We sell barn equipment to dairy farms through dealers, and they keep asking for a machine that goes along the feed fence on its own and brings scattered feed back to the cows. Please design a battery feed-pushing robot with a lifting auger head. We expect to build 200 a year. It's a mid-priced product: farmers will set it against an hour of tractor work a day, but one that keeps breaking down would lose us the dealer.

It runs with the fence on its left, clears a band at least half a metre wide and does at least 15 m/min. Reckon with 15 kg of feed riding in the auger, 34 N m steady at the auger and 1000 N straight back on the head. Twine and stones do turn up in the feed. Floors are worn concrete, often wet, with ridges up to 15 mm and ramps of 1 in 10. The head must come up at least 150 mm clear of the floor, for cleaning and for driving without pushing. Keep the whole thing within 1.8 m long, 1 m wide and 1.2 m high for barn doors, and 450 kg at most for the dealer's tail lift.

Our power system is 51.2 V nominal. The robot should be out 20 hours a day, pushing for about 4 of them, and charge in the rest without anyone plugging it in. People and calves will be around it, so it must stop itself if it touches one, from any side. The farmer wants to drive it by hand now and then, and to see what it sees from the house. It gets hosed down, so IP56. A dealer's fitter should reach whatever wears with hand tools, and be able to hoist a dead machine.

---

I start with the pull. The head takes 1000 N, and rolling drag at 3% of 450 kg adds about 130 N, so the wheels must deliver 1130 N, sometimes on wet concrete. At a friction of 0.3, four driven wheels hold 4410 × 0.3 = 1320 N. Two driven front wheels with castors behind would carry about 70% of the weight and hold only 930 N. So I drive all four and steer by skidding.

**Weight where it pushes**

A pusher needs weight on its wheels, so the chassis is a welded tub of 15 mm S235 plate, 380 mm wide and 901 mm long. I estimate it at 135 kg. A 5 mm tub would save about 85 kg, but on wet concrete the wheels would then hold 1050 N and need 1105 N. Tabs and notches locate the laser-cut plates for welding.

The head overhangs the front, so two 13 kg blocks sit behind the rear wheels. I estimate the centre of mass 152 mm behind the front axle. It then takes 443 × 9.81 × 152/719 = 920 N down on the visor to lift the rear wheels.

**Traction and stopping**

Speed is set by what happens on contact. I count on 20 mm of give in the safety edges. At 0.31 m/s, the servos' full speed, a 25 ms delay, still to be measured, and braking at 0.5 g use 8 + 10 = 18 mm. On a wet floor, at 0.3 g, it would be 24 mm, and nothing on the robot senses a wet floor. So the controller keeps to 0.25 m/s everywhere, which is 15 m/min and stops in 6 + 11 = 17 mm there.

Each side has one 400 W servo with a spring brake, an 80:1 planetary reducer and a 15 to 19 tooth chain stage. A second 08B chain links the two axles. Four smaller motors would save that chain but double the reducers, brakes and drives. Rated torque is 1.27 × 101.3 × 0.88 = 113 N m a side, or 2260 N of pull for both on 200 mm wheels. A skid turn on dry concrete is the harder case: 0.8 × 0.3 × 4410 N × 0.502 m = 532 N m. Over a mean track of 508 mm that is 105 N m a side, or 111 with rolling drag. On a guessed friction that is too close to the rating: the 150 N m peak covers short turns, but the servos' heating has to be worked out.

The short chain then pulls 111/0.0386 = 2.9 kN. I put its sprocket 20 mm from the reducer's face, so the 20 mm shaft sees 59 N m of bending, about 75 MPa. At peak torque the reducer must bear 3.9 kN there; if its maker allows less, the shaft needs an outer bearing.

Each 25 mm C45 axle runs in two 6305 bearings in one turned housing, which goes through the tub wall as a cartridge. No seat in the welded tub needs boring. A front wheel puts 1.52 kN × 100.5/40 = 3.8 kN on its outer bearing. I estimate that chain pull briefly puts 12 kN on a driven axle's inboard bearing at peak torque, slightly over its static rating of about 11.5 kN. So the drives' peak must be cut, or a larger bearing fitted, before release.

**A head that lifts but can't press down**

A simple swinging arm 324 mm long would tilt the head by 33 degrees over a 185 mm lift, and the sensors and front edge would tilt with it. I use two size 20 profile rails with four carriages. Head, drive and feed come to about 1020 N, hanging 280 mm ahead of the actuator's pin: 286/0.12/2 = 1.2 kN a carriage, against 17.8 kN. The rails lie in seats milled after welding, and the 15 mm mast plate stands on three pads so that the tub can't twist it.

A self-locking 1500 N actuator lifts at 6 mm/s, 31 s for the 185 mm. If it were pinned to the head, it could press 1500 N into the floor on top of the head's own 870 N. That would take 2370 × 976/502 = 4.6 kN off front wheels that carry 3.0 kN, and lift them. So the head only rests on it, in slots that let it ride up 90 mm. On the way down the actuator's potentiometer stops it 15 mm short of its 200 mm stroke. The skids then clear the floor by 25 mm and the auger by 35 mm. At the foot of a 1 in 10 ramp the head needs about 30 mm of that float.

**The auger and its open end**

The fence is on the left, so feed leaves there and the drive sits on the right. The servo stands upright on a right-angle gearbox, which keeps its 125 mm length out of the machine's width. The auger is 440 mm across with a pitch of 180 mm and turns at 86 rpm. Its seven identical flights are pressed; 1400 a year justify a die.

For stones, the coupling slips at 70 N m. For twine, the core tube reaches over both bearing housings and stops 7 mm short of the end plates. One shaft runs right through the tube in self-aligning bearings, because the hood is welded and its ends won't be perfectly true. A rubber scraper follows, with 14 mm of adjustment for wear. It stands 27 mm out of its steel backing, which has to end above the skids.

**Body, power and leads**

The shell is 3 mm sheet, folded and welded, which suits 200 a year without press tools. It rests on eight steel pads with a foam seal beside them, and is held by six screws under the hatch. Welded steel parts are powder coated; loose turned ones are zinc plated.

The bought battery is 51.2 V, 67 Ah, with a wireless charge receiver on the left side. Power passes a 63 A fuse, an isolator and two contactors in series to three servo drives. A two-channel safety relay watches the stop button and five edges, and drops contactors, drives, brakes and lift. Lidar, camera, router and a gamepad cover navigation, viewing and hand driving. Leads to the head hang in loops for the lift, and the auger servo's two leads have inline connectors so that the head can come off.

**Building and servicing it**

Into the coated tub go the axle cartridges, chains, gearmotors and both electrical plates. The mast, actuator and finished head follow, then the shell, battery, camera and lid. Windows in the electrical plates let a fitter oil and tension the chains with the wiring in place. Each side panel is open at its rear wheel, and a 3 mm cover on four screws closes it and carries the side edge. Two ears under the hatch and two lugs on the mast take shackles.

**Check against the brief**

- Size: met, at about 1560 × 832 × 1063 mm over edges, gearbox and camera.
- Mass: about 443 kg by estimate; to be weighed, as the margin is thin.
- Speed and band: met, 15 m/min and 651 mm of flights, except down a ramp, where stopping in time on a wet floor allows only 14 m/min. Edges that give 25 mm would allow 15.
- Auger torque: met, 1.27 × 35 × 0.88 = 39 N m against 34. A 30:1 gearbox would give only 33.5 N m, though at 100 rpm; the 86 rpm are to be tested on feed.
- 1000 N on the head: met by drive and rails on the level; at floor height it brings a carriage to (286 + 1000 × 0.22)/0.12/2 + 250 N = 2.4 kN. On a wet 1 in 10 ramp the climb adds 440 N, and the wheels slip first. Grip for that takes 1000/9.81/(0.3 − 0.13) = 600 kg; must it push fully there? The hood's sheet is to be tested.
- 15 kg of feed: met, 1020 N on a 1500 N actuator.
- Lift: met, the scraper's lip rises to about 187 mm. For cleaning, two pins of C45, 16 mm thick and 65 mm long, go into holes in the mast under the carriages, and hold the head if the actuator fails. One alone would see 1020 × 35/402 = 89 MPa. They come loose in the box, so only their holes are drawn.
- Ridges: met for clearance, not for climbing. At a square 15 mm edge on a wet floor the front wheels need a push of 3030 × tan(32° − 17°) = 810 N, and the rear ones hold 1320 × 0.3 = 400 N. That takes larger wheels; or are the ridges sloped? If the rear wheels stand on one ridge, the auger dips by 14 mm, which leaves 35 − 14 = 21 mm over another of 15 mm. Lowered by the full stroke it would keep only 20 − 14 = 6 mm, and meet a ridge under its left end, where no skid lifts the head first. The scraper is 15 mm longer for this, and is to be tested for stiffness.
- Ramps: met. The tightest place is the tub's rear end, with 37 − 26 = 11 mm left.
- Twine and stones: to be tested.
- 51.2 V: met.
- 20 hours: missed at full load, otherwise to be tested. The battery holds 3.4 kWh; about 60 W of electronics takes 1.2 kWh, which leaves some 550 W for 4 hours of pushing. The full loads together take 1130 × 0.25 + 34 × 9 = 590 W, or about 840 W if 30% is lost on the way, so they can't last the 4 hours. The missing (840 − 550) × 4 = 1.2 kWh would make the battery a third larger, too large for its bay; may it dock between rounds instead?
- Charging: 67/18 = 3.7 hours before any taper; to be tested.
- Stopping on touch: missed. The head's left end has no edge, since feed leaves there. On the right the gearbox stands out about 110 mm past the head's edge, and each side of the body has an edge only along 500 mm about its rear wheel. Down a wet ramp the stop takes 22 mm at 0.25 m/s, so the controller keeps to 0.23 m/s wherever the inertial unit finds the robot going downhill, and stops it in 20 mm. But the edges' rubber noses are only 20 mm high and can't be squeezed flat, so they give less than that. Edges that give 25 mm have to be chosen, and the conduit on the head laid clear of them. The front edge is about 420 mm up when the head works, so a foot or a lying calf can reach the auger first. The three obstacle sensors on the hood look ahead and can help only there. A safety-rated detector at the auger's openings must stop auger, wheels and lift in time; whether it can tell a foot from feed is to be tested. The other gaps need more edges before sale.
- Driving itself, hand driving and remote view: lidar, computer, gamepad, camera and 4G router are in the model. The software isn't, and radio reach in the barn is to be tested.
- IP56: to be tested. The auger servo, actuator, stop button, lamp, rear switches and latch are IP66, as IP65 covers a jet but not a strong one. Outside parts marked only IP67 or IP68 must be checked for strong jets too, as those marks stand for immersion. The auger's gearbox, the edges, the aerial and the sensor plugs have no mark yet and need one, and the sensor box's free port needs a cap; the gamepad comes off before hosing. The body's seals are to be tested.
- Service: met for chains, scraper and wheels. The auger's bearings are pressed on inside its core tube; how to pull them with hand tools has to be worked out. Without the covers in the side panels, a rear wheel would need the shell off. Each cover carries the side edge, as that reaches across the wheel.
- Hoisting: four points, to be load tested. The console rises just behind the front lugs, so the slings need a lifting beam. The brakes have no hand release, so a dead robot is lifted or dragged.
- Reliability: not shown; the lives of chains, bearings and welds have to be calculated, then proven in an endurance run.
- Cost: not costed; the parts must be priced first.

The model that follows has neither the detector nor the added and deeper edges yet. Please don't release it before the detector is proven, those edges are in and the overload on the driven axles' bearings is cured.

design.py (build123d, millimetres) builds the pieces and their assembly, and ends with product, the parts list, where each made piece names the folder of its shop programs. Its other words: bodies: what moves as one, the first standing still; joins: how the copies of a body hold; joints: a tree, each at 0 in the pose drawn; after: joints that move first; holds_by: the pair that keeps a setting, or hand, or load; stops: copies that meet at the end of a range; loops: pins that close a linkage; couples: gears, screws, belts and cables; rolls: how it runs on the floor; cables: drawn only; order: each copy with the way it comes from, and how far; show: about six seconds of the product at work; along: threaded on before the wire is fixed; yearly: how many are made in a year; spec: the ratings, loads, sizes and flows of such a product; drives: what moves each axis; tools: tool points with their payload; unit: two parts of one bought reducer or screw. Part 1 of 4:

FILE: design.py
"""Barn feed-pushing robot: a skid-steered chassis, a sheet-steel body and a lifting auger head.
x is forward, y to the robot's left, and x = 0 is the body's front face. The head stands raised."""
import math
from functools import cache

from build123d import *


# ---- Body shell
SHEET, FOLD = 3, 6  # thickness and inside radius
BODY_L, BODY_HALF, SKIRT_HALF = 915, 280, 296
SKIRT_Z, FLARE_LOW, FLARE_HIGH, DECK_Z, CONSOLE_Z = 65, 305, 360, 490, 670
CONSOLE_L, SLOPE_X = 159, -305
HATCH_X, HATCH_HALF, COAMING = (-875, -354), 232, 14
ROOT_GAP = 0.3
GUARD_L, GUARD_W, GUARD_Z = 266, 46, (77, 251)
ARCH_L, ARCH_Z = 252, 225  # a finger's room round the tyre
LEDGE_T, LEDGE_SCREW_X, LEDGE_SCREW_Y, PAD_T, REST_X = 4, (-850, -610, -370), 204, 5, -120  # all screws lie under the hatch
FOAM_W, FOAM_FREE, LID_FOAM = 10, 1.5, 6.4  # foam seals are drawn at their free thickness, 1.5 times their gap; the lid's is thicker, as the lid bows
LID_X, LID_HALF, LID_Z, LID_RIM, LID_T = (-908, -325), 260, 510, 18, 2
HINGE_X, HINGE_Z, HINGE_Y, LID_OPEN = -916, 499, 150, 90
HINGE_LID_SCREW, HINGE_BODY_SCREW, HINGE_DROP = 32, 14, 34
LATCH_X, RAMP_HALF, RAMP_DROP = -382, 20, 5
STRUT_Y, STRUT_TOP, STRUT_FOOT, BALL_RISE, STRUT_LUG_T = -220, (-845, 485), (-688, 419), 9, 8  # the lid's gas spring
HANDLE_X, HANDLE_PITCH = -436, 140
RATING_AT, RATING_SIZE = (-146, 280), (90, 46)
SKIRT_HOLES, SIDE_PLUG, SMALL_HOLE = [(-897, 117)], (-81, 491), 4

# ---- Tower, shelf and fittings of the console
TOWER_X, TOWER_Y, TOWER_Z = (-225, -5), (165, 260), 897
CAP_X, CAP_Y = (-230, 1), (163, 285)
CAP_SCREWS = [(x, y) for x in (-15, -115, -215) for y in (175, 250)]
TOWER_HOLE, CAP_HOLE = (240, 779), (-12, 212)
SHELF_X, SHELF_Y, SHELF_Z, SHELF_RIM, SHELF_TAB = (-192, -2), (7, 164), 803, 22, 222
SHELF_SCREWS = [(y, z) for y in (181, 213) for z in (690, 780)]
CAMERA_AT, CAMERA_TILT_Z, CAMERA_R, CAMERA_PAN = (-64, 85), 205, 55, -6
CAMERA_SCREWS = [(x, y) for x in (-104, -86) for y in (-33, 33)]
CAMERA_LEAD = (-98, 0)
LIDAR_AT, LIDAR_SCREWS = (-64, 806), [(0, -78), (0, 78)]
CHARGER_AT, CHARGER_SCREWS = (-540, 445), [(x, z) for x in (-128, 128) for z in (-45, 15)]
STOP_AT, LAMP_AT = (-120, -181), (-60, -173)
AERIAL_Y, AERIAL_Z, AERIAL_L, AERIAL_LEAN = -250, 550, 204, 18
BIG_GLANDS = [(-238, 635), (-240, 602)]
SMALL_GLANDS = [(-182, 637), (220, 480)]
CAMERA_GLANDS = [(-25, z) for z in (615, 590)]  # one for each lead
BOX_AT, BOX_SCREWS = (-92, 640), (-28, 44)
BOX_PORTS = [(y, z) for y in (-4, 14, 32) for z in (-8, 8)]
BOX_MARKERS = (-13, 5, 23)
BUMPER_X, BUMPER_Z, BUMPER_L, BUMPER_SCREWS = -652, 88, 500, (-90, 90)  # on the rear wheel's cover, and in line with that wheel
COVER_HALF, COVER_TOP, COVER_SCREWS = 152, 240, [(x, z) for x in (-139, 139) for z in (125, 218)]
REAR_EDGE_L, REAR_EDGE_DEPTH, REAR_EDGE_SCREWS, REAR_LEAD_Y = 570, 34, (-245, 245), 276
RESET_AT, BACK_OFF_AT, SWITCH_D = (-45, 440), (45, 440), 22  # on the rear panel
GAMEPAD_AT, GAMEPAD_TURN = (-113, -20), -6
TOWER_LEAD, BUMPER_LEAD, LEAD_HOLE, BUMPER_HOLE = (-85, 212), (-770, 278), 16, 9
NOTCH_Y, NOTCH_DEPTH, NOTCH_LEAD = (230, 252), 19, (241, 886)
NUT_HOLE, NUT_THREAD = {4: 6, 5: 7}, 7  # for the pilots of the weld nuts, as DIN 929

# ---- Chassis tub
SHELL_GAP, SHIM = 4, 1
PLATE, TUB_HALF, TUB_X, FLOOR_Z, TUB_Z, FRONT_WALL_Z = 15, 190, (SHEET + SHELL_GAP - BODY_L, -SHEET - SHELL_GAP), 52, 280, 576
TUBE, TUBE_WALL, CROSS_X, CROSS_DROP, GUSSET_X = 40, 3, (-100, -620), 3, -200
INNER, LEDGE_Z, LEDGE_HALF = TUB_HALF - PLATE, TUB_Z + PAD_T, TUB_HALF + 2
BATTERY_X, BATTERY_SIZE, TIE_ROD_Y = -786, (162, 300, 340), 165
TAB_X, TAB_L, TAB_PLAY = (-830, -400, -55), 40, 0.2  # tabs and notches locate the plates for welding
EAR_X, EAR_Z, EAR_R, SHACKLE_D = -740, 312, 26, 22
WEIGHT_X, WEIGHT_Z, WEIGHT_SIZE, WEIGHT_SCREWS = -835, 150, (130, 80, 160), (-40, 40)
IMU_X = -400

# ---- Running gear; stations are distances from the middle plane
WHEEL_D, WHEEL_W, RIM_D, WHEEL_OFFSET, HUB_L, HUB_AT = 200, 70, 164, 23, 36, 254
AXLE_X, AXLE_Z = -150, WHEEL_D / 2
AXLE_D, COLLAR_D, KEY_W, KEY_DEPTH, KEY_TOP = 25, 32, 8, 4, 15.8  # DIN 6885 key 8 x 7
BEARING_D, BEARING_W, BEARING_RIM, SHOULDER_D, SPACER_D = 62, 17, 36.6, 55, 31  # 6305 C3
BEARING_SEAT, JOURNAL_D, HUB_SEAT_D = BEARING_D - 0.01, AXLE_D + 0.01, AXLE_D - 0.02  # K7, k5 and g6
FLOATING_SEAT, END_PLAY = BEARING_D + 0.02, 0.3  # H7: the inboard bearing floats
HOUSING_D, NOSE_D, HOUSING_AT, FLANGE_D, FLANGE_T, FLANGE_PCD = 86, 78, (168, 234), 124, 10, 106  # the sprockets pass its hole
OUTER_BEARING_AT, SEAL_W, SPROCKET_L, SPROCKET_T = 208, 7, 28, 7.2
SPROCKET_END = 160
STACK_AT, LONG_CHAIN_AT = SPROCKET_END - 2 * SPROCKET_L, SPROCKET_END - SPROCKET_T / 2
SHORT_CHAIN_AT = LONG_CHAIN_AT - SPROCKET_L  # inboard, close to the reducer's bearing
AXLE_AT = (STACK_AT + 0.5, HUB_AT + HUB_L / 2 - 0.5)
KEYS = [(STACK_AT + SPROCKET_L / 2 + 1, 25), (SPROCKET_END - SPROCKET_L / 2, 25), (HUB_AT - 0.5, 32)]  # middle and length
WASHER_D, WASHER_T, LOCK_WASHER_T, END_THREAD, CENTRE_D = 36, 5, 2.2, 24, 12
CHAIN_PITCH, ROLLER_D, LINK_H = 12.7, 8.51, 11.8  # 08B-1
AXLE_TEETH, MOTOR_TEETH, LONG_LINKS, SHORT_LINKS, REDUCER_RATIO = 19, 15, 98, 44, 80
WHEELBASE = (LONG_LINKS - AXLE_TEETH) / 2 * CHAIN_PITCH
MID_X = AXLE_X - WHEELBASE / 2
MOTOR_SLANT, REDUCER_AT, REDUCER_L, REDUCER_PCD, REDUCER_PILOT, REDUCER_SHAFT_L = 38, 108, 112, 100, 70, 45
BRACKET_T, BRACKET_W, BRACKET_FOOT, BRACKET_SCREW = 8, 160, 75, (62, 40)
TENSIONER_D, TENSIONER_L, TENSIONER_TRAVEL, SLEEVE_D, SLEEVE_L, POST_T = 50, 34, 55, 16, 35, 8
SLEEVE_JOURNAL, SLEEVE_FLATS, SLEEVE_FOOT, SLEEVE_THREAD = SLEEVE_D - 0.2, 24, 6, 24
SLEEVE_TIP, SLEEVE_GAP = SLEEVE_L + 3, 2  # the gap is to the side wall
CLIP_GROOVE_D, CLIP_GROOVE_W, CLIP_T, CLIP_BACK, CLIP_LUG, CLIP_GAP, CLIP_HOLE = 15.2, 1.1, 1, 2.2, 3.7, 3.3, 1.7  # circlip DIN 471 16 x 1
STRIP_T, STRIP_L, STRIP_Y, STRIP_SCREWS = 3, 410, (131, 168), [(x, 139) for x in (-180, -60, 60, 180)]

# ---- Lift
LIFT, WORK_DROP, FLOAT, SLOT_W = 200, 185, 90, 12.4  # the actuator's stroke, and how far it lowers the head to work
MAST_BACK, MAST_HALF, MAST_Z, MAST_TAB = TUB_X[1] + PAD_T, 170, (38, 540), (74, 94, 16)
MAST_X, RAIL_SINK, RAIL_W, RAIL_SEAT_W = MAST_BACK + PLATE, 2, 20, 22
MAST_SCREWS = [(-150, 518), (150, 518), (0, 130)]  # on three pads, so that the welded wall can't twist it
RAIL_Y, RAIL_Z, RAIL_L, RAIL_PITCH, GUIDE_H = 110, 310, 420, 60, 30  # size 20 profile rail
BLOCK_HOLES = [(y, z) for y in (-16, 16) for z in (-18, 18)]
RAIL_X, BLOCK_L, CARRIAGE_T = MAST_X - RAIL_SINK, 77.5, 14.5
CARRIAGE_Z, BLOCK_PITCH, ARM_Y, ARM_T = 405, 120, 146, 8
CARRIAGE_X, CARRIAGE_EDGE, STOP_REACH = RAIL_X + GUIDE_H, ARM_Y - SHIM - RAIL_Y, (BLOCK_PITCH + BLOCK_L) / 2 + 8
RAIL_STOPS = [(hand * (RAIL_Y + 18), z) for hand in (-1, 1) for z in (CARRIAGE_Z - LIFT - STOP_REACH, CARRIAGE_Z + STOP_REACH)]
PIN_X, PIN_Z, PIN_HOLE, ACTUATOR_L, EYE_W, FORK_HALF, LUG_T = 44, 50, 8.2, 305, 20, 10.5, 6
ROD_PIN_Z, ROD_FORK_HALF = PIN_Z + ACTUATOR_L + LIFT, 19.5
LIFT_SLEEVE_L = ROD_FORK_HALF + LUG_T + 0.5 - EYE_W / 2
LIFTING_Y, LIFTING_Z = 48, 500
HEAD_PIN_Y, HEAD_PIN_Z, HEAD_PIN_HOLE = 139, 299, 16.5  # loose pins under the carriages hold the head up for cleaning

# ---- Head; its pieces have their origin on the auger's axis
AUGER_X, AUGER_Z = 324, 440
HOOD_R, HOOD_HALF, HOOD_T, END_T = 245, 336, 4, 6
CORNER_R = HOOD_R / math.cos(math.radians(15))
SOLE, TOE_R, RIM_W, BAND_ANGLES, BAND_SCREWS = 230, 150, 18, (-45, 39), (-36, -2, 32)
ARCH_R, ARCH_END, ARCH_HOLE_R, ARCH_HOLES = 277, 46, 264, (65, 92, 119)
VISOR_HALF, VISOR_X, VISOR_Z, VISOR_DROP, VISOR_SCREW_U = 318, 245, 180, 32, 54
VISOR_SCREW_Y, FRONT_EDGE_SCREWS = (-306, -102, 102, 306), (-270, -90, 90, 270)
EDGE_H, FRONT_EDGE_DEPTH, CURVED_EDGE_DEPTH, BUMPER_DEPTH = 28, 29, 34, 46
SENSOR_Y, SENSOR_W, SENSOR_T = (-286, 0, 286), 40, 2
SENSOR_FOOT_SCREWS = [(u, y) for u in (-49, 23) for y in (-13, 13)]
SENSOR_FOLD_U, SENSOR_X = -40, 128
TIE_X, TIE_Y, CONDUIT_D, CONDUIT_BORE, CONDUIT_Z, RIB_PITCH = 4, (-244, -122, 0, 122, 244), 15, 11, 260, 4
SCRAPER_T, SCRAPER_U, SCRAPER_HOLE, SCRAPER_SLOT, SCRAPER_LEAN = 10, (4, 74), 6, 14, 10  # from the fold of its backing
SCRAPER_SCREW_U, SCRAPER_SCREW_Y, SCRAPER_HALF, BAR_T = 27, (-300, -180, -60, 60, 180, 300), HOOD_HALF - 2, 5
BACKING_T, BACKING_U, BACKING_SCREW_U, BACKING_L = 4, (-28, -64), -42, 47  # on the hood's last facet
AUGER_D, AUGER_PITCH, FLIGHT_T, FLIGHTS, FLIGHT_SWEEP, FLIGHT_PHASE = 440, 180, 5, 7, 186, -59
CORE_D, CORE_WALL, CORE_HALF = 133, 4, 329
FLIGHT_R, FLIGHT_RISE = (CORE_D / 2 + 0.05, AUGER_D / 2), AUGER_PITCH * FLIGHT_SWEEP / 360
DRIVE_SHAFT_D, DRIVE_SHAFT_L, DRIVE_KEY, DRIVE_KEY_TOP = 14, 38, 5, 9.3
# Stations along the auger are distances from the inner face of an end plate
PIVOT_BORE, PIVOT_D, PIVOT_W, PIVOT_RIM, PIVOT_SHOULDER, PIVOT_AT = 35, 72, 23, 47, 65, (80, 8)  # self-aligning ball bearings 2207, right and left
PIVOT_SEAT, PIVOT_JOURNAL = PIVOT_D + 0.02, PIVOT_BORE + 0.01  # H7 and k6
COUPLING_D, COUPLING_AT, COUPLING_BORE = 60, (4, 76), 20
COUPLING_JOURNAL = COUPLING_BORE + 0.02  # n6
SHAFT_D, SHAFT_AT, SHAFT_KEY, SHAFT_KEY_AT, SHAFT_KEY_L, SHAFT_KEY_DEPTH = 42, (46, 2 * HOOD_HALF - PIVOT_AT[1]), 6, 60, 22, 3.5
DISC_T, DISC_AT, PLUG_WELD_D = 8, [at + PIVOT_W + 30 for at in PIVOT_AT], 10
SEAT_D, SEAT_L, BELL_D, SPIGOT_D, SPIGOT_L, CAP_T = 120, 18, 82, 60, 4, 8
SEAT_SCREW_R, WEB_R = 52, 68
GEARBOX_SCREW, GEARBOX_PILOT, PILOT_L, GEARBOX_REACH, GEARBOX_RISE, AUGER_RATIO = 28, 50, 5, 102, 80, 35
TRACTION_SERVO = dict(frame=80, length=122, cap=36, shaft=19, pilot=70, pcd=90, screw=5)
AUGER_SERVO = dict(frame=60, length=100, cap=25, shaft=14, pilot=50, pcd=70, screw=4)
TRACTION_HUB, AUGER_HUB = dict(d=44, offset=15, screw=5), dict(d=36, offset=11.5, screw=4)
HUB_SCREW_Z, HUB_SEAT, ACCESS_D = 16, 4, 10

# ---- Electrical plates; each lifts out through the hatch
PANEL_T, POWER_X, CONTROL_X, CONTROL_STEP = 4, (-690, -360), (-355, -30), -225
POWER_SCREW_X, CONTROL_SCREW_X, PANEL_SCREW_Y, PANEL_Z = (-675, -375), (-340, -240), TUB_HALF - PLATE / 2, TUB_Z + PANEL_T
GROMMET_AT, GROMMET_D = (-400, 63), 50
WINDOW_Y, POWER_WINDOWS, CONTROL_WINDOWS, KEY_HOLE = (98, 172), [((-480, -372), -1), ((-565, -372), 1)], [((-343, -250), -1)], 14  # over chains and tensioners
MODULES = {  # length, width, height, sockets, cooling fins, places
    "Servo drive": (112, 36, 76, 7, 4, [(-436, -74), (-436, -30), (-436, 14)]),
    "Computer": (140, 110, 55, 6, 10, [(-130, 85)]),
    "Converter": (74, 60, 32, 4, 6, [(-275, -32), (-275, 125)]),
    "Router": (76, 56, 26, 4, 0, [(-270, 35)]),
    "Gamepad receiver": (40, 26, 14, 2, 0, [(-130, -8)]),
    "Fuse": (80, 30, 32, 2, 0, [(-625, -150)]),
    "Control fuse": (60, 24, 28, 3, 0, [(-550, -95)]),
    "Isolator": (60, 60, 50, 3, 0, [(-640, -95)]),
    "Contactor": (56, 56, 62, 4, 0, [(-642, -28), (-552, -28)]),
    "Distribution block": (96, 40, 40, 6, 0, [(-578, 32)]),
}
IMU_SIZE = (50, 44, 24, 1, 0)
DIN_AT, DIN_L = (-635, 122), 100
BOARD_AT, BOARD_SIZE, BOARD_T, STANDOFF_H, HEADER_H = (-130, -85), (120, 80), 1.6, 10, 9
BOARD_HOLES = [(x, y) for x in (-55, 0, 55) for y in (-35, 35)]
BOARD_PLUGS = {"supply": (-41, -30), "lift": (-19, -30), "outputs": (27, -30), "CAN": (-30, 30), "sensors": (27, 30)}

X, Y, Z = Vector(1, 0, 0), Vector(0, 1, 0), Vector(0, 0, 1)
CUT, KEEP = Mode.SUBTRACT, Mode.INTERSECT
BASE = (Align.CENTER, Align.CENTER, Align.MIN)
CLEAR = {3: 3.4, 4: 4.5, 5: 5.5, 6: 6.6, 8: 9, 10: 11}
PITCH = {3: 0.5, 4: 0.7, 5: 0.8, 6: 1, 8: 1.25, 10: 1.5}


# ---------------------------------------------------------------- features
def polar(r, angle):
    return (r * math.cos(math.radians(angle)), r * math.sin(math.radians(angle)))


def square(half):
    return [(a, b) for a in (-half, half) for b in (-half, half)]


def along(at, axis):
    return Plane(origin=at, z_dir=axis).location


def side(y):
    """The plane at y, with x and z as its axes; it extrudes toward -y."""
    return Plane.XZ.offset(-y)


def block(xs, ys, zs, mode=Mode.ADD):
    with Locations(tuple(sum(span) / 2 for span in (xs, ys, zs))):
        Box(*(abs(b - a) for a, b in (xs, ys, zs)), mode=mode)


def rods(points, axis, d, length, mode=Mode.ADD):
    with Locations(*[along(p, axis) for p in points]):
        Cylinder(d / 2, length, align=BASE, mode=mode)


def holes(points, axis, d, depth):
    rods(points, axis, d, depth, CUT)


def tap_drill(d):
    return round(d - PITCH[d] + 0.001, 1)


def blind_threads(points, axis, d, depth):
    """The tap drill goes two pitches deeper than the thread, and leaves its point."""
    holes(points, axis, d, depth)
    holes(points, axis, tap_drill(d), depth + 2 * PITCH[d])
    with Locations(*[along(Vector(p) + axis * (depth + 2 * PITCH[d]), axis) for p in points]):
        Cone(tap_drill(d) / 2, 0, 0.3 * tap_drill(d), align=BASE, mode=CUT)


def steps(*rounds, mode=Mode.ADD):
    """Diameters along z, each as (diameter, from, to)."""
    for d, a, b in rounds:
        rods([(0, 0, a)], Z, d, b - a, mode)


def outline(points, radius=0):
    """A polygon; radius is one for all corners, or a list."""
    radii = radius if isinstance(radius, list) else [radius] * len(points)
    with BuildSketch() as shape:
        with BuildLine():
            Polyline(*points, close=True)
        make_face()
        for point, r in zip(points, radii):
            if r:
                fillet(shape.vertices().sort_by_distance((*point, 0))[0], r)
    return shape.sketch


def folded(points, t, r):
    """The section of a folded sheet that lies to the left of the line through points; r is one inside radius, or one for each fold."""
    line = [Vector(*p) for p in points]
    ways = [(b - a).normalized() for a, b in zip(line, line[1:])]
    lefts = [Z.cross(w) for w in ways]
    mitres = [lefts[0], *((a + b) / (1 + a.dot(b)) for a, b in zip(lefts, lefts[1:])), lefts[-1]]
    back = [tuple(p + m * t)[:2] for p, m in zip(line, mitres)]
    turns = [a.cross(b).Z > 0 for a, b in zip(ways, ways[1:])]
    folds = list(zip(r if isinstance(r, list) else [r] * len(turns), turns))
    radii = [0, *(r + t * left for r, left in folds), 0, 0, *(r + t * (not left) for r, left in folds[::-1]), 0]
    return outline([*points, *back[::-1]], radii)


def prism(section, plane, amount, mode=Mode.ADD):
    extrude(plane * section, amount, dir=plane.z_dir, mode=mode)


def turned(points, mode=Mode.ADD):
    """Revolves a half section of (radius, z) about z."""
    revolve(Plane.XZ * outline(points), Axis.Z, mode=mode)


def rounded(us, vs, radius):
    return outline([(us[0], vs[0]), (us[1], vs[0]), (us[1], vs[1]), (us[0], vs[1])], radius)


def hexagon(flats, z0, z1, mode=Mode.ADD):
    prism(outline([polar(flats / math.sqrt(3), 60 * k) for k in range(6)]), Plane.XY.offset(z0), z1 - z0, mode)


def facet(angle, u, y=0, lift=0):
    """A point on the hood's facet that faces angle, u from its middle toward the front and lift above it."""
    (nx, nz), (ux, uz) = polar(HOOD_R + lift, angle), polar(u, angle - 90)
    return Vector(nx + ux, y, nz + uz)


def normal(angle):
    return facet(angle, 0).normalized()


def xz(point):
    return (point.X, point.Z)


SLOPE = Vector(SLOPE_X + CONSOLE_L, 0, DECK_Z - CONSOLE_Z).normalized()
SLOPE_OUT = Y.cross(SLOPE)


def on_slope(y, z):
    return Vector(-CONSOLE_L, y, CONSOLE_Z) + SLOPE * ((z - CONSOLE_Z) / SLOPE.Z)


# ---------------------------------------------------------------- chain layout
def pitch_radius(teeth):
    return CHAIN_PITCH / 2 / math.sin(math.pi / teeth)


def chain_layout(teeth, links):
    """Centre distance, slant of the runs, and pitches on one run and round the second sprocket."""
    slant = 0
    for _ in range(20):
        wrap = teeth * (0.5 - slant / math.pi)
        run = (links - wrap - AXLE_TEETH * (0.5 + slant / math.pi)) / 2
        centres = run * CHAIN_PITCH / math.cos(slant)
        slant = math.asin((pitch_radius(AXLE_TEETH) - pitch_radius(teeth)) / centres)
    return centres, math.degrees(slant), run, wrap


def chain_pins(teeth, links, heading):
    """Pins of a chain from an axle sprocket at the origin, one of whose gaps points along +x, to a sprocket at heading."""
    centres, slant, run, wrap = chain_layout(teeth, links)
    r1, r2, top, low = pitch_radius(AXLE_TEETH), pitch_radius(teeth), heading + 90 - slant, heading - 90 + slant
    far, pins = Vector(*polar(centres, heading)), []
    for k in range(links):
        s = k + top * AXLE_TEETH / 360 % 1
        if s < run:
            pins.append(Vector(*polar(r1, top)) + Vector(*polar(s * CHAIN_PITCH, top - 90)))
        elif s < run + wrap:
            phase = top - (s - run) * 360 / teeth
            pins.append(far + Vector(*polar(r2, phase)))
        elif s < 2 * run + wrap:
            pins.append(far + Vector(*polar(r2, low)) + Vector(*polar((s - run - wrap) * CHAIN_PITCH, low - 90)))
        else:
            pins.append(Vector(*polar(r1, low - (s - 2 * run - wrap) * 360 / AXLE_TEETH)))
    return pins, phase


LONG_PINS, FOLLOWER_PHASE = chain_pins(AXLE_TEETH, LONG_LINKS, 180)
SHORT_PINS, MOTOR_PHASE = chain_pins(MOTOR_TEETH, SHORT_LINKS, 180 - MOTOR_SLANT)
MOTOR_BACK, MOTOR_UP = polar(chain_layout(MOTOR_TEETH, SHORT_LINKS)[0], MOTOR_SLANT)
MOTOR_X = WHEELBASE / 2 - MOTOR_BACK  # from the middle of the wheelbase
TENSIONER_Z = AXLE_Z + pitch_radius(AXLE_TEETH) + LINK_H / 2 + TENSIONER_D / 2 + 0.1
SLEEVE_AT = INNER - SLEEVE_GAP - SLEEVE_TIP
POST_AT = SLEEVE_AT - SLEEVE_FOOT - POST_T
FOOT_SCREWS = [(MID_X + s * (MOTOR_X + dx), -s * (REDUCER_AT - BRACKET_SCREW[1])) for s in (1, -1) for dx in (-BRACKET_SCREW[0], BRACKET_SCREW[0])]
STRIPS = [Pos(MID_X, 0, FLOOR_Z) * Rot(0, 0, turn) for turn in (180, 0)]
FLANGE_SCREWS = [polar(FLANGE_PCD / 2, 45 + 90 * k) for k in range(4)]
REDUCER_SCREWS = [polar(REDUCER_PCD / 2, 45 + 90 * k) for k in range(4)]
SEAT_SCREWS = [polar(SEAT_SCREW_R, 90 * k) for k in range(4)]


def ears(length):
    return (-length / 2 - 7, length / 2 + 7)


MODULE_SCREWS = [(x + dx, y) for size in MODULES.values() for x, y in size[5] for dx in ears(size[0])]
DIN_SCREWS = [(DIN_AT[0] + dx, DIN_AT[1]) for dx in (10 - DIN_L / 2, DIN_L / 2 - 10)]
STANDOFFS = [(BOARD_AT[0] + x, BOARD_AT[1] + y) for x, y in BOARD_HOLES]
RATING_SCREWS = [(a * (RATING_SIZE[0] / 2 - 5), b * (RATING_SIZE[1] / 2 - 5)) for a in (-1, 1) for b in (-1, 1)]
RAIL_SCREWS = [RAIL_PITCH * k for k in range(-3, 4)]
BLOCK_Z = (-BLOCK_PITCH / 2, BLOCK_PITCH / 2)
ARM_SCREW_Z = (-BLOCK_PITCH / 2, 0, BLOCK_PITCH / 2)


# ---------------------------------------------------------------- chassis tub
def make_floor():
    with BuildPart() as floor:
        block(TUB_X, (-INNER, INNER), (0, PLATE))
        with Locations(*[(x, 0, 0) for x in TAB_X]):
            Box(TAB_L, 2 * TUB_HALF, PLATE, align=BASE)
        with Locations((TUB_X[0], 0, 0), (TUB_X[1], 0, 0)):
            Box(2 * PLATE, TAB_L + 2 * TAB_PLAY, PLATE, align=BASE, mode=CUT)
        holes([(x, y, 0) for x, y in FOOT_SCREWS], Z, 10, PLATE)
        holes([(BATTERY_X, y, 0) for y in (-TIE_ROD_Y, TIE_ROD_Y)], Z, 8, PLATE)
        blind_threads([(IMU_X + dx, 0, PLATE) for dx in ears(IMU_SIZE[0])] + [(MID_X + x, hand * y, PLATE) for x, y in STRIP_SCREWS for hand in (-1, 1)], -Z, 4, 9)
    return floor.part


def make_side_wall():
    """It rises in front to brace the mast, and has an ear for a shackle under the hatch."""
    (rear, front), low = TUB_X, FLOOR_Z - PLATE
    ear = [(EAR_X + EAR_R, TUB_Z), (EAR_X + EAR_R, EAR_Z + EAR_R), (EAR_X - EAR_R, EAR_Z + EAR_R), (EAR_X - EAR_R, TUB_Z)]
    points = [(rear, low), (front, low), (front, FRONT_WALL_Z), (front - 2 * PLATE, FRONT_WALL_Z), (GUSSET_X, TUB_Z), *ear, (rear, TUB_Z)]
    with BuildPart() as wall:
        prism(outline(points, [0, 0, 0, 10, 40, 8, 20, 20, 8, 0]), side(PLATE), PLATE)
        with Locations(*[(x, PLATE / 2, low) for x in TAB_X]):
            Box(TAB_L + 2 * TAB_PLAY, PLATE, PLATE, align=BASE, mode=CUT)
        holes([(EAR_X, 0, EAR_Z)], Y, SHACKLE_D, PLATE)
        for x in (AXLE_X, AXLE_X - WHEELBASE):  # each axle has both bearings in one housing, so opposite holes needn't be in line
            holes([(x, 0, AXLE_Z)], Y, HOUSING_D + 0.3, PLATE)
            holes([(x + dx, 0, AXLE_Z + dz) for dx, dz in FLANGE_SCREWS], Y, 8, PLATE)
        holes([(WEIGHT_X, 0, WEIGHT_Z + z) for z in WEIGHT_SCREWS], Y, 10, PLATE)
        blind_threads([(x, PLATE / 2, TUB_Z) for x in POWER_SCREW_X + CONTROL_SCREW_X], -Z, 6, 12)
    return wall.part


def end_wall(top):
    block((0, PLATE), (-INNER, INNER), (FLOOR_Z, top))
    block((0, PLATE), (-TAB_L / 2, TAB_L / 2), (FLOOR_Z - PLATE, FLOOR_Z))


def make_front_wall():
    with BuildPart() as wall:
        end_wall(FRONT_WALL_Z)
        holes([(0, y, z) for y, z in MAST_SCREWS], X, 10, PLATE)
    return wall.part


def make_rear_wall():
    with BuildPart() as wall:
        end_wall(TUB_Z)
    return wall.part


def make_counterweight():
    """Two of them, behind the rear wheels, balance the overhanging head."""
    with BuildPart() as weight:
        Box(*WEIGHT_SIZE)
        fillet(weight.edges().filter_by(Axis.Y), 6)
        holes([(0, -WEIGHT_SIZE[1] / 2, z) for z in WEIGHT_SCREWS], Y, CLEAR[10], WEIGHT_SIZE[1])
    return weight.part


def frame_tube(span):
    with BuildPart() as tube:
        with BuildSketch(Plane.YZ.offset(span[0])):
            RectangleRounded(TUBE, TUBE, 2 * TUBE_WALL)
            RectangleRounded(TUBE - 2 * TUBE_WALL, TUBE - 2 * TUBE_WALL, TUBE_WALL, mode=CUT)
        extrude(amount=span[1] - span[0])
    return tube.part


def make_side_rail():
    """Drilled through, for the screws' tips and to drain it; the right one lies upside down."""
    with BuildPart() as rail:
        add(frame_tube(TUB_X))
        holes([(x, LEDGE_SCREW_Y - TUB_HALF - TUBE / 2, -TUBE / 2) for x in LEDGE_SCREW_X], Z, 7, TUBE)
    return rail.part


def make_cross_tube():
    return frame_tube((-INNER, INNER))


def make_rest_pad():
    """Carries the shell, and stops it from crushing its seal."""
    with BuildPart() as pad:
        prism(rounded((-20, 20), (-8, 8), 2), Plane.XY, PAD_T)
    return pad.part


def make_seat_pad():
    with BuildPart() as pad:
        add(make_rest_pad())
        holes([(0, 0, 0)], Z, 5, PAD_T)
    return pad.part


def make_mast_pad():
    with BuildPart() as pad:
        prism(rounded((-15, 15), (-15, 15), 3), Plane.XY, PAD_T)
        holes([(0, 0, 0)], Z, CLEAR[10] + 1, PAD_T)
    return pad.part


def make_wear_strip():
    """The long chain's lower run slides on it, so it can't sag onto the floor; the roller takes the slack in the upper run."""
    with BuildPart() as strip:
        prism(rounded((-STRIP_L / 2, STRIP_L / 2), STRIP_Y, 3), Plane.XY, STRIP_T)
        prism(rounded((-28, 28), (STRIP_Y[0] - 5, POST_AT + POST_T + 7), 3), Plane.XY, STRIP_T, CUT)  # round the post and its weld
        holes([(x, y, 0) for x, y in STRIP_SCREWS], Z, CLEAR[4] + 1, STRIP_T)
    return strip.part


def make_tensioner_post():
    top = TENSIONER_Z - FLOOR_Z
    with BuildPart() as post:
        prism(rounded((-20, 20), (0, top + 18), [0, 0, 8, 8]), side(POST_T), POST_T)
        with BuildSketch(side(POST_T)):
            with Locations((0, top - TENSIONER_TRAVEL / 2)):
                SlotCenterToCenter(TENSIONER_TRAVEL, CLEAR[10], rotation=90)  # takes up a long chain that has worn by 1%
        extrude(amount=POST_T, mode=CUT)
    return post.part


def make_battery_tray():
    """Four folded lips locate the battery."""
    (x, y), lip, inset = (size / 2 + 0.5 + SHEET for size in BATTERY_SIZE[:2]), 30, 2 * SHEET + 1
    with BuildPart() as tray:
        prism(folded([(-x, lip), (-x, 0), (x, 0), (x, lip)], SHEET, SHEET), side(y - inset), 2 * (y - inset))
        prism(folded([(-y, lip), (-y, 0), (y, 0), (y, lip)], SHEET, SHEET), Plane.YZ.offset(inset - x), 2 * (x - inset))
    return tray.part


def make_battery_clamp():
    with BuildPart() as clamp:
        prism(folded([(-28, 24), (-28, 0), (28, 0), (28, 24)], SHEET, SHEET), side(TIE_ROD_Y + 14), 2 * TIE_ROD_Y + 28)
        holes([(0, y, 0) for y in (-TIE_ROD_Y, TIE_ROD_Y)], Z, CLEAR[8], SHEET)
    return clamp.part


def plate_holes(span, screws, windows):
    """Chains are oiled and tensioned through the windows, and the motor brackets' screws reached through the key holes, with the wiring in place."""
    holes([(x, y, 0) for x in screws for y in (-PANEL_SCREW_Y, PANEL_SCREW_Y)], Z, CLEAR[6], PANEL_T)
    holes([(x, y, 0) for x, y in MODULE_SCREWS + DIN_SCREWS if span[0] < x < span[1]], Z, 4, PANEL_T)
    for xs, hand in windows:
        prism(rounded(xs, sorted(hand * y for y in WINDOW_Y), 10), Plane.XY, PANEL_T, CUT)
    for x, y in FOOT_SCREWS:
        if span[0] < x < span[1]:
            start = span[0] - KEY_HOLE if x - span[0] < KEY_HOLE else x - KEY_HOLE / 2 - 2
            prism(rounded((start, x + KEY_HOLE / 2 + 2), (y - KEY_HOLE / 2, y + KEY_HOLE / 2), 5), Plane.XY, PANEL_T, CUT)


def make_power_plate():
    with BuildPart() as plate:
        prism(rounded(POWER_X, (-TUB_HALF, TUB_HALF), 4), Plane.XY, PANEL_T)
        plate_holes(POWER_X, POWER_SCREW_X, POWER_WINDOWS)
        holes([(*GROMMET_AT, 0)], Z, GROMMET_D, PANEL_T)
    return plate.part


def make_control_plate():
    half = [(CONTROL_X[0], TUB_HALF), (CONTROL_STEP, TUB_HALF), (CONTROL_STEP, INNER - 3), (CONTROL_X[1], INNER - 3)]
    with BuildPart() as plate:
        prism(outline(half + [(x, -y) for x, y in half[::-1]], 4), Plane.XY, PANEL_T)
        plate_holes(CONTROL_X, CONTROL_SCREW_X, CONTROL_WINDOWS)
        holes([(x, y, 0) for x, y in STANDOFFS], Z, 3, PANEL_T)
    return plate.part


def make_controller_board():
    with BuildPart() as board:
        with BuildSketch():
            Rectangle(*BOARD_SIZE)
            with Locations(*BOARD_HOLES):
                Circle(1.6, mode=CUT)
        extrude(amount=BOARD_T)
    return board.part


# ---------------------------------------------------------------- running gear
def make_axle_housing():
    """Its flange is bedded in flange sealant, which shuts the gap round its pilot against spray from the wheel."""
    (a, b), r, nose, seat, free, stop = HOUSING_AT, HOUSING_D / 2, NOSE_D / 2, BEARING_SEAT / 2, FLOATING_SEAT / 2, SHOULDER_D / 2
    with BuildPart() as housing:
        turned([(free + 0.5, a), (r - 1, a), (r, a + 1), (r, TUB_HALF), (FLANGE_D / 2, TUB_HALF), (FLANGE_D / 2, TUB_HALF + FLANGE_T),
                (nose, TUB_HALF + FLANGE_T), (nose, b - 1), (nose - 1, b), (seat + 0.5, b), (seat, b - 0.5), (seat, OUTER_BEARING_AT),
                (stop, OUTER_BEARING_AT), (stop, a + BEARING_W + END_PLAY), (free, a + BEARING_W + END_PLAY), (free, a + 0.5)])
        holes([(x, y, TUB_HALF) for x, y in FLANGE_SCREWS], Z, CLEAR[8], FLANGE_T)
    return housing.part


def make_axle():
    (a, b), r, journal, collar = AXLE_AT, HUB_SEAT_D / 2, JOURNAL_D / 2, COLLAR_D / 2
    c, d = OUTER_BEARING_AT + BEARING_W, HUB_AT - HUB_L / 2
    with BuildPart() as axle:
        turned([(0, a), (r - 1, a), (r, a + 1), (r, HOUSING_AT[0] - 2), (journal, HOUSING_AT[0]), (journal, c), (collar - 0.5, c), (collar, c + 0.5),
                (collar, d), (r, d), (r, b - 1), (r - 1, b), (0, b)])
        for end, axis in ((a, Z), (b, -Z)):
            blind_threads([(0, 0, end)], axis, 10, END_THREAD)
            with Locations(along((0, 0, end), axis)):
                Cone(CENTRE_D / 2, 0, CENTRE_D / 2 / math.tan(math.radians(30)), align=BASE, mode=CUT)
        for middle, length in KEYS:
            with BuildSketch(Plane.YZ.offset(AXLE_D / 2 - KEY_DEPTH)):
                with Locations((0, middle)):
                    SlotOverall(length, KEY_W, rotation=90)
            extrude(amount=KEY_DEPTH, mode=CUT)
    return axle.part


def ring(outer, bore, length):
    with BuildPart() as piece:
        steps((outer, 0, length))
        chamfer(piece.edges().filter_by(GeomType.CIRCLE), 0.3)
        steps((bore, 0, length), mode=CUT)
    return piece.part


def make_bearing_spacer():
    return ring(SPACER_D, AXLE_D + 0.2, OUTER_BEARING_AT - HOUSING_AT[0] - BEARING_W)


def make_short_spacer():
    return ring(SPACER_D, AXLE_D + 0.2, HOUSING_AT[0] - SPROCKET_END)


def make_long_spacer():
    """Stands in for the short chain's sprocket on the axles that have none."""
    return ring(SPACER_D, AXLE_D + 0.2, SPROCKET_L)


def make_end_washer():
    with BuildPart() as washer:
        with BuildSketch():
            Circle(WASHER_D / 2)
            Circle(CLEAR[10] / 2, mode=CUT)
        extrude(amount=WASHER_T)
    return washer.part


def make_motor_bracket():
    """Its origin is on the reducer's axis, y up and z outward."""
    floor, half = FLOOR_Z - AXLE_Z - MOTOR_UP, BRACKET_W / 2
    with BuildPart() as bracket:
        prism(folded([(56, BRACKET_T), (floor, BRACKET_T), (floor, -BRACKET_FOOT)], BRACKET_T, 12), Plane.YZ.offset(-half), BRACKET_W)
        steps((REDUCER_PILOT + 0.4, 0, BRACKET_T), mode=CUT)
        holes([(x, y, 0) for x, y in REDUCER_SCREWS], Z, CLEAR[6], BRACKET_T)
        with BuildSketch(side(floor + BRACKET_T)):
            with Locations(*[(x, -BRACKET_SCREW[1]) for x in (-BRACKET_SCREW[0], BRACKET_SCREW[0])]):
                SlotCenterToCenter(8, CLEAR[10])  # takes up the short chain
        extrude(amount=BRACKET_T, mode=CUT)
    return bracket.part


def make_chain_tensioner():
    return ring(TENSIONER_D, SLEEVE_D, TENSIONER_L)


def make_tensioner_sleeve():
    """The screw clamps its foot to the post, and the roller turns on it, between that foot and a circlip."""
    with BuildPart() as piece:
        steps((SLEEVE_JOURNAL, 0, SLEEVE_L), (CLIP_GROOVE_D, SLEEVE_L, SLEEVE_L + CLIP_GROOVE_W), (SLEEVE_JOURNAL, SLEEVE_L + CLIP_GROOVE_W, SLEEVE_TIP))
        chamfer(piece.edges().group_by(Axis.Z)[-1], 0.3)
        hexagon(SLEEVE_FLATS, -SLEEVE_FOOT, 0)
        steps((tap_drill(10), -SLEEVE_FOOT, SLEEVE_TIP), (10, -SLEEVE_FOOT, SLEEVE_THREAD - SLEEVE_FOOT), mode=CUT)
    return piece.part


# ---------------------------------------------------------------- body shell
# Its bend reliefs and root gaps are drawn open; the welder fills them
CONSOLE_LINE = [(0, SKIRT_Z), (0, CONSOLE_Z), (-CONSOLE_L, CONSOLE_Z), (SLOPE_X, DECK_Z)]
SHOULDER_END = SLOPE_X - 8
RELIEF_Z = DECK_Z - FOLD - 2 * SHEET


def between_sides(top, radius=0):
    """What fits between the side panels, seen from the front."""
    low, high = SKIRT_HALF - SHEET, BODY_HALF - SHEET
    kink = SHEET * math.tan(math.atan2(low - high, FLARE_HIGH - FLARE_LOW) / 2)
    half, radii = [(low, SKIRT_Z), (low, FLARE_LOW - kink), (high, FLARE_HIGH - kink), (high, top)], [0, FOLD, FOLD + SHEET, radius]
    return outline(half + [(-y, z) for y, z in half[::-1]], radii + radii[::-1])


def side_panel(hand):
    """hand: -1 right, 1 left."""
    # Its seams to console and rear panel are square corner welds
    def section(*top):
        points = [(hand * y, z) for y, z in [(SKIRT_HALF, SKIRT_Z), (SKIRT_HALF, FLARE_LOW), (BODY_HALF, FLARE_HIGH), *top]]
        return folded(points[::hand], SHEET, FOLD)

    cheek = [*CONSOLE_LINE, (SHOULDER_END + 4, DECK_Z), (SHOULDER_END + 4, RELIEF_Z), (SHOULDER_END, RELIEF_Z), (SHOULDER_END, SKIRT_Z)]
    out = hand * SKIRT_HALF
    with BuildPart() as panel:
        prism(section((BODY_HALF, CONSOLE_Z)), Plane.YZ.offset(SHOULDER_END), -SHOULDER_END)
        prism(outline(cheek, [0, FOLD + SHEET, FOLD + SHEET, 0, 0, 0, 0, 0]), side(SKIRT_HALF), 2 * SKIRT_HALF, KEEP)
        prism(section((BODY_HALF, DECK_Z), (HATCH_HALF, DECK_Z)), Plane.YZ.offset(-BODY_L), BODY_L + SHOULDER_END)
        for middle in (AXLE_X, BUMPER_X):  # a cover closes the rear one
            prism(rounded((middle - ARCH_L / 2, middle + ARCH_L / 2), (0, ARCH_Z), 20), side(SKIRT_HALF), 2 * SKIRT_HALF, CUT)
        holes([(BUMPER_X + x, out, z) for x, z in COVER_SCREWS], Y * -hand, NUT_HOLE[5], SHEET)
        if hand < 0:
            holes([(RATING_AT[0] + x, out, RATING_AT[1] + z) for x, z in RATING_SCREWS], Y, 3, SHEET)
            holes([(x, out, z) for x, z in SKIRT_HOLES] + [(SIDE_PLUG[0], -BODY_HALF, SIDE_PLUG[1])], Y, SMALL_HOLE, SHEET)
        else:
            holes([(CHARGER_AT[0] + x, BODY_HALF, CHARGER_AT[1] + z) for x, z in CHARGER_SCREWS], -Y, NUT_HOLE[5], SHEET)
            holes([(CHARGER_AT[0], BODY_HALF, CHARGER_AT[1])], -Y, LEAD_HOLE, SHEET)
    return panel.part


def make_right_panel():
    return side_panel(-1)


def make_left_panel():
    return side_panel(1)


def mast_outline(low, gap=0):
    half, top, (inner, outer, rise) = MAST_HALF + gap, MAST_Z[1] + gap, MAST_TAB
    points = [(half, low), (half, top), (outer + gap, top), (outer + gap, top + rise), (inner - gap, top + rise), (inner - gap, top)]
    radii = [12, 12 + gap, 4 - gap, 4 + gap, 4 + gap, 4 - gap]
    return outline(points + [(-y, z) for y, z in points[::-1]], radii + radii[::-1])


def make_console():
    with BuildPart() as console:
        prism(folded([*CONSOLE_LINE, (HATCH_X[1], DECK_Z)], SHEET, FOLD), side(SKIRT_HALF), 2 * SKIRT_HALF)
        prism(between_sides(CONSOLE_Z), Plane.YZ.offset(-BODY_L), BODY_L, KEEP)
        for hand in (-1, 1):
            block((HATCH_X[1], SHOULDER_END + ROOT_GAP), (hand * (HATCH_HALF - ROOT_GAP), hand * BODY_HALF), (RELIEF_Z, DECK_Z), CUT)
        prism(mast_outline(0, 2), Plane.YZ.offset(-SHEET), SHEET, CUT)  # the shell lifts off past the mast
        holes([(0, y, z) for y, z in BIG_GLANDS], -X, 20.5, SHEET)
        holes([(0, y, z) for y, z in SMALL_GLANDS], -X, 12.5, SHEET)
        holes([(0, BOX_AT[0] + y, BOX_AT[1]) for y in BOX_SCREWS], -X, NUT_HOLE[4], SHEET)
        for at, d in ((STOP_AT, 16.2), (LAMP_AT, 22.5), (TOWER_LEAD, 20.5)):
            holes([(*at, CONSOLE_Z)], -Z, d, SHEET)
        holes([on_slope(AERIAL_Y, AERIAL_Z)], -SLOPE_OUT, 8.5, SHEET)
        holes([on_slope(*at) for at in CAMERA_GLANDS], -SLOPE_OUT, 12.5, SHEET)
    return console.part


def make_rear_panel():
    half = HATCH_HALF - ROOT_GAP
    with BuildPart() as panel:
        prism(between_sides(DECK_Z - SHEET - ROOT_GAP, FOLD), Plane.YZ.offset(-BODY_L), SHEET)
        block((-BODY_L, SHEET - BODY_L), (-half - SHEET, half + SHEET), (RELIEF_Z, DECK_Z), CUT)
        prism(folded([(HATCH_X[0], DECK_Z), (-BODY_L, DECK_Z), (-BODY_L, SKIRT_Z)], SHEET, FOLD), side(half), 2 * half)
        holes([(-BODY_L, y + dy, HINGE_Z - HINGE_DROP) for y in (-HINGE_Y, HINGE_Y) for dy in (-HINGE_BODY_SCREW, HINGE_BODY_SCREW)], X, NUT_HOLE[5], SHEET)
        holes([(-BODY_L, y, BUMPER_Z) for y in REAR_EDGE_SCREWS], X, CLEAR[5], SHEET)
        holes([(-BODY_L, REAR_LEAD_Y, BUMPER_Z)], X, BUMPER_HOLE, SHEET)
        holes([(-BODY_L, *at) for at in (RESET_AT, BACK_OFF_AT)], X, SWITCH_D + 0.5, SHEET)
    return panel.part


def make_ledge():
    """Roofs the wheel well and seats the shell on the side rail; the right one lies upside down."""
    with BuildPart() as ledge:
        block((SHEET - BODY_L, -SHEET), (LEDGE_HALF, SKIRT_HALF - SHEET), (0, LEDGE_T))
        holes([(x, LEDGE_SCREW_Y, 0) for x in LEDGE_SCREW_X], Z, CLEAR[6], LEDGE_T)  # room to press the shell back on its seal
        holes([(*BUMPER_LEAD, 0)], Z, 12.5, LEDGE_T)
    return ledge.part


def make_rear_ledge():
    with BuildPart() as ledge:
        block((SHEET - BODY_L, TUB_X[0] + PLATE), (-LEDGE_HALF, LEDGE_HALF), (0, LEDGE_T))
    return ledge.part


def coaming_bar(length):
    """Four of them ring the hatch; the lid's seal lies on them."""
    with BuildPart() as bar:
        Box(length, COAMING, COAMING, align=BASE)
    return bar.part


def make_long_coaming():
    return coaming_bar(HATCH_X[1] - HATCH_X[0] + 2 * COAMING)


def make_short_coaming():
    return coaming_bar(2 * HATCH_HALF)


def strut_lug(height, rear, front):
    """About the gas spring's ball stud, with its welded edge at the top."""
    with BuildPart() as lug:
        prism(outline([(-10, -10), (10, -10), (front, height), (rear, height)], [8, 8, 0, 0]), side(0), STRUT_LUG_T)
        holes([(0, 0, 0)], -Y, 6, STRUT_LUG_T)
    return lug.part


def make_deck_lug():
    return strut_lug(DECK_Z - SHEET - STRUT_FOOT[1], -30, 30)


def make_lid_lug():
    return strut_lug(LID_Z - LID_T - STRUT_TOP[1], -14, 46)

def make_wheel_guard():
    half, (low, top) = GUARD_L / 2, GUARD_Z
    with BuildPart() as guard:
        prism(folded([(half, low), (half, top), (-half, top), (-half, low)], SHEET, SHEET), side(GUARD_W), GUARD_W)
    return guard.part


def make_wheel_cover():
    """Closes the opening at a rear wheel and carries the side edge; it is flat, so one part fits both sides."""
    with BuildPart() as cover:
        prism(rounded((-COVER_HALF, COVER_HALF), (SKIRT_Z, COVER_TOP), 6), side(0), SHEET)
        holes([(x, 0, z) for x, z in COVER_SCREWS] + [(x, 0, BUMPER_Z) for x in BUMPER_SCREWS], -Y, CLEAR[5], SHEET)
        holes([(BUMPER_LEAD[0] - BUMPER_X, 0, BUMPER_Z)], -Y, BUMPER_HOLE, SHEET)
    return cover.part


def make_rating_plate():
    with BuildPart() as plate:
        with BuildSketch():
            RectangleRounded(*RATING_SIZE, 3)
            with Locations(*RATING_SCREWS):
                Circle(CLEAR[3] / 2, mode=CUT)
        extrude(amount=1)
    return plate.part


def make_lid():
    # The corners between its rims are open reliefs
    (rear, front), low, inset = LID_X, LID_Z - LID_RIM, 2 * LID_T + 1
    with BuildPart() as lid:
        prism(folded([(front, low), (front, LID_Z), (rear, LID_Z), (rear, low)], LID_T, LID_T), side(LID_HALF - inset), 2 * (LID_HALF - inset))
        prism(folded([(LID_HALF, low), (LID_HALF, LID_Z), (-LID_HALF, LID_Z), (-LID_HALF, low)], LID_T, LID_T), Plane.YZ.offset(rear + inset), front - rear - 2 * inset)
        holes([(LATCH_X, 0, LID_Z)], -Z, 19.5, LID_T)
        holes([(HANDLE_X, y, LID_Z) for y in (-HANDLE_PITCH / 2, HANDLE_PITCH / 2)], -Z, CLEAR[5], LID_T)
        holes([(rear, y + dy, HINGE_Z) for y in (-HINGE_Y, HINGE_Y) for dy in (-HINGE_LID_SCREW, HINGE_LID_SCREW)], X, NUT_HOLE[4], LID_T)
    return lid.part


def tower_outline(front):
    return outline([(front, CONSOLE_Z), (front, TOWER_Z), (TOWER_X[0], TOWER_Z), (TOWER_X[0], tower_foot(TOWER_X[0])), (-CONSOLE_L, CONSOLE_Z)])


def tower_foot(x):
    return CONSOLE_Z + (x + CONSOLE_L) * SLOPE.Z / SLOPE.X


def make_tower_front():
    (rear, front), (right, left) = TOWER_X, TOWER_Y
    with BuildPart() as wall:
        prism(folded([(rear, right), (front, right), (front, left)], SHEET, SHEET), Plane.XY.offset(DECK_Z), TOWER_Z - DECK_Z)
        prism(tower_outline(front), side(left), left - right, KEEP)
        holes([(front, y, z) for y, z in SHELF_SCREWS], -X, NUT_HOLE[5], SHEET)
        holes([(front, y, TOWER_Z - 25) for y, z in SHELF_SCREWS[::2]] + [(front, *TOWER_HOLE)], -X, 3.4, SHEET)
        block((front - SHEET, front), NOTCH_Y, (TOWER_Z - NOTCH_DEPTH, TOWER_Z), CUT)  # way out for the lidar lead
    return wall.part


def make_tower_side():
    with BuildPart() as wall:
        prism(tower_outline(TOWER_X[1] - SHEET), side(TOWER_Y[1]), SHEET)
        holes([(LIDAR_AT[0] + x, TOWER_Y[1], LIDAR_AT[1] + z) for x, z in LIDAR_SCREWS], -Y, NUT_HOLE[4], SHEET)
    return wall.part


def make_tower_back():
    foot, middle = tower_foot(TOWER_X[0] + SHEET), sum(TOWER_Y) / 2
    with BuildPart() as wall:
        block((TOWER_X[0], TOWER_X[0] + SHEET), (TOWER_Y[0] + SHEET, TOWER_Y[1] - SHEET), (foot, TOWER_Z))
        holes([(TOWER_X[0], middle, foot)], X, 10, SHEET)  # drain
    return wall.part


def make_tower_frame():
    (rear, front), (right, left) = TOWER_X, TOWER_Y
    with BuildPart() as frame:
        prism(rounded((rear + SHEET, front - SHEET), (right + SHEET, left - SHEET), 4), Plane.XY, LEDGE_T)
        prism(rounded((rear + 18, front - 18), (right + 18, left - 18), 6), Plane.XY, LEDGE_T, CUT)
        holes([(x, y, 0) for x, y in CAP_SCREWS], Z, 4, LEDGE_T)
    return frame.part


def make_tower_cap():
    with BuildPart() as cap:
        prism(rounded(CAP_X, CAP_Y, 3), Plane.XY, SHEET)
        holes([(x, y, 0) for x, y in CAP_SCREWS], Z, CLEAR[4], SHEET)
        holes([(*CAP_HOLE, 0)], Z, 3.4, SHEET)
    return cap.part


def make_camera_shelf():
    # The relief where three folds meet and the mitre are left open here; the maker fills them with weld
    (rear, front), (right, left), low, inset = SHELF_X, SHELF_Y, CONSOLE_Z + 2, 2 * SHEET + 1
    with BuildPart() as shelf:
        prism(folded([(front, low), (front, SHELF_Z), (rear, SHELF_Z), (rear, SHELF_Z - SHELF_RIM)], SHEET, SHEET), side(left), left - right - inset)
        prism(folded([(left, SHELF_Z), (right, SHELF_Z), (right, SHELF_Z - SHELF_RIM)], SHEET, SHEET), Plane.YZ.offset(rear + inset), front - rear - 2 * inset)
        prism(folded([(front - SHELF_RIM, right), (front, right), (front, left)], SHEET, SHEET), Plane.XY.offset(low), SHELF_Z - inset - low)
        mitre = [(inset, inset - 0.5), (inset - 0.5, inset), (SHELF_RIM + 1, SHELF_RIM + 1.5), (SHELF_RIM + 1.5, SHELF_RIM + 1)]
        prism(outline([(front - a, SHELF_Z - b) for a, b in mitre]), side(right + SHEET), SHEET, CUT)
        prism(rounded((left, SHELF_TAB), (low + 6, SHELF_Z - 12), [0, 4, 4, 0]), Plane.YZ.offset(front - SHEET), SHEET)
        holes([(front, y, z) for y, z in SHELF_SCREWS], -X, CLEAR[5], SHEET)
        holes([(CAMERA_AT[0] + x, CAMERA_AT[1] + y, SHELF_Z) for x, y in CAMERA_SCREWS], -Z, NUT_HOLE[4], SHEET)
        holes([(CAMERA_AT[0] + CAMERA_LEAD[0], CAMERA_AT[1], SHELF_Z)], -Z, LEAD_HOLE, SHEET)
    return shelf.part


# ---------------------------------------------------------------- lift
def make_mast_plate():
    """Both rail seats are milled in one set-up; each rail lies against the inner shoulder of its seat."""
    with BuildPart() as plate:
        prism(mast_outline(MAST_Z[0]), Plane.YZ, PLATE)
        for hand in (-1, 1):
            block((PLATE - RAIL_SINK, PLATE), (hand * (RAIL_Y - RAIL_W / 2), hand * (RAIL_Y - RAIL_W / 2 + RAIL_SEAT_W)), MAST_Z, CUT)
        holes([(0, y, z) for y, z in MAST_SCREWS], X, CLEAR[10], PLATE)
        holes([(0, y, RAIL_Z + z) for y in (-RAIL_Y, RAIL_Y) for z in RAIL_SCREWS], X, 5, PLATE)
        holes([(0, y, z) for y, z in RAIL_STOPS], X, 6, PLATE)
        holes([(0, y, HEAD_PIN_Z) for y in (-HEAD_PIN_Y, HEAD_PIN_Y)], X, HEAD_PIN_HOLE, PLATE)
    return plate.part


def make_mast_lug():
    with BuildPart() as lug:
        prism(rounded((MAST_X - PIN_X, 12), (-12, 12), [0, 10, 10, 0]), side(LUG_T), LUG_T)
        holes([(0, 0, 0)], Y, PIN_HOLE, LUG_T)
    return lug.part


def make_lifting_lug():
    """With the ears of the side walls, two of them take the shackles for lifting, lashing and towing."""
    with BuildPart() as lug:
        prism(outline([(0, -45), (46, -16), (46, 22), (0, 22)], [0, 16, 20, 0]), side(ARM_T), ARM_T)
        holes([(24, 0, 0)], Y, SHACKLE_D, ARM_T)
    return lug.part


def make_lift_sleeve():
    """The bolt clamps two of them to the actuator's rod; the rod lugs rest and slide on them."""
    return ring(SLOT_W - 0.4, PIN_HOLE, LIFT_SLEEVE_L)


def carriage_outline(stock=0):
    return rounded((-30, CARRIAGE_EDGE + stock), (-BLOCK_PITCH / 2 - 36, BLOCK_PITCH / 2 + 36), [4, 0, 0, 4])


def make_carriage_plate():
    """The blocks' face and the arm's edge are milled."""
    with BuildPart() as plate:
        prism(carriage_outline(), Plane.YZ, CARRIAGE_T)
        holes([(0, y, z + dz) for y, z in BLOCK_HOLES for dz in BLOCK_Z], X, CLEAR[5], CARRIAGE_T)
        blind_threads([(PLATE / 2, CARRIAGE_EDGE, z) for z in ARM_SCREW_Z], -Y, 8, 16)
    return plate.part


def make_arm_shim():
    """Chosen to suit the welded arms, so that the rails don't bind."""
    with BuildPart() as shim:
        prism(rounded((0, PLATE), (-BLOCK_PITCH / 2 - 15, BLOCK_PITCH / 2 + 15), 2), side(CARRIAGE_EDGE + SHIM), SHIM)
        holes([(PLATE / 2, CARRIAGE_EDGE, z) for z in ARM_SCREW_Z], Y, CLEAR[8], SHIM)
    return shim.part


def make_head_arm():
    rear, middle = CARRIAGE_X - 6 - AUGER_X, CARRIAGE_Z - AUGER_Z
    points = [(rear, middle - 85), xz(facet(210, 10)), polar(CORNER_R, 195), polar(CORNER_R, 165), xz(facet(150, -10)), (rear, middle + 85)]
    with BuildPart() as arm:
        prism(outline(points, [8, 0, 0, 0, 0, 8]), side(ARM_T), ARM_T)
        holes([(CARRIAGE_X + PLATE / 2 - AUGER_X, 0, middle + z) for z in ARM_SCREW_Z], Y, CLEAR[8], ARM_T)
    return arm.part


def make_rod_lug():
    """The head rests on the actuator at the top of the slot. It rides up over the floor, and the actuator can't press it down."""
    x, z = PIN_X - AUGER_X, ROD_PIN_Z - AUGER_Z
    points = [(x - 15, z - FLOAT - 15), (-HOOD_R, z - FLOAT - 40), polar(CORNER_R, 165), xz(facet(150, 6)), (x - 15, z + 15)]
    with BuildPart() as lug:
        prism(outline(points, [10, 0, 0, 0, 14]), side(LUG_T), LUG_T)
        with BuildSketch(side(LUG_T)):
            with Locations((x, z - FLOAT / 2)):
                SlotCenterToCenter(FLOAT - 0.4, SLOT_W, rotation=90)
        extrude(amount=LUG_T, mode=CUT)
    return lug.part


# ---------------------------------------------------------------- head
HOOD_LINE = [polar(CORNER_R, angle) for angle in range(45, 226, 30)]
SOLE_LINE = [(-128, -SOLE), (108, -SOLE), polar(HOOD_R, BAND_ANGLES[0])]
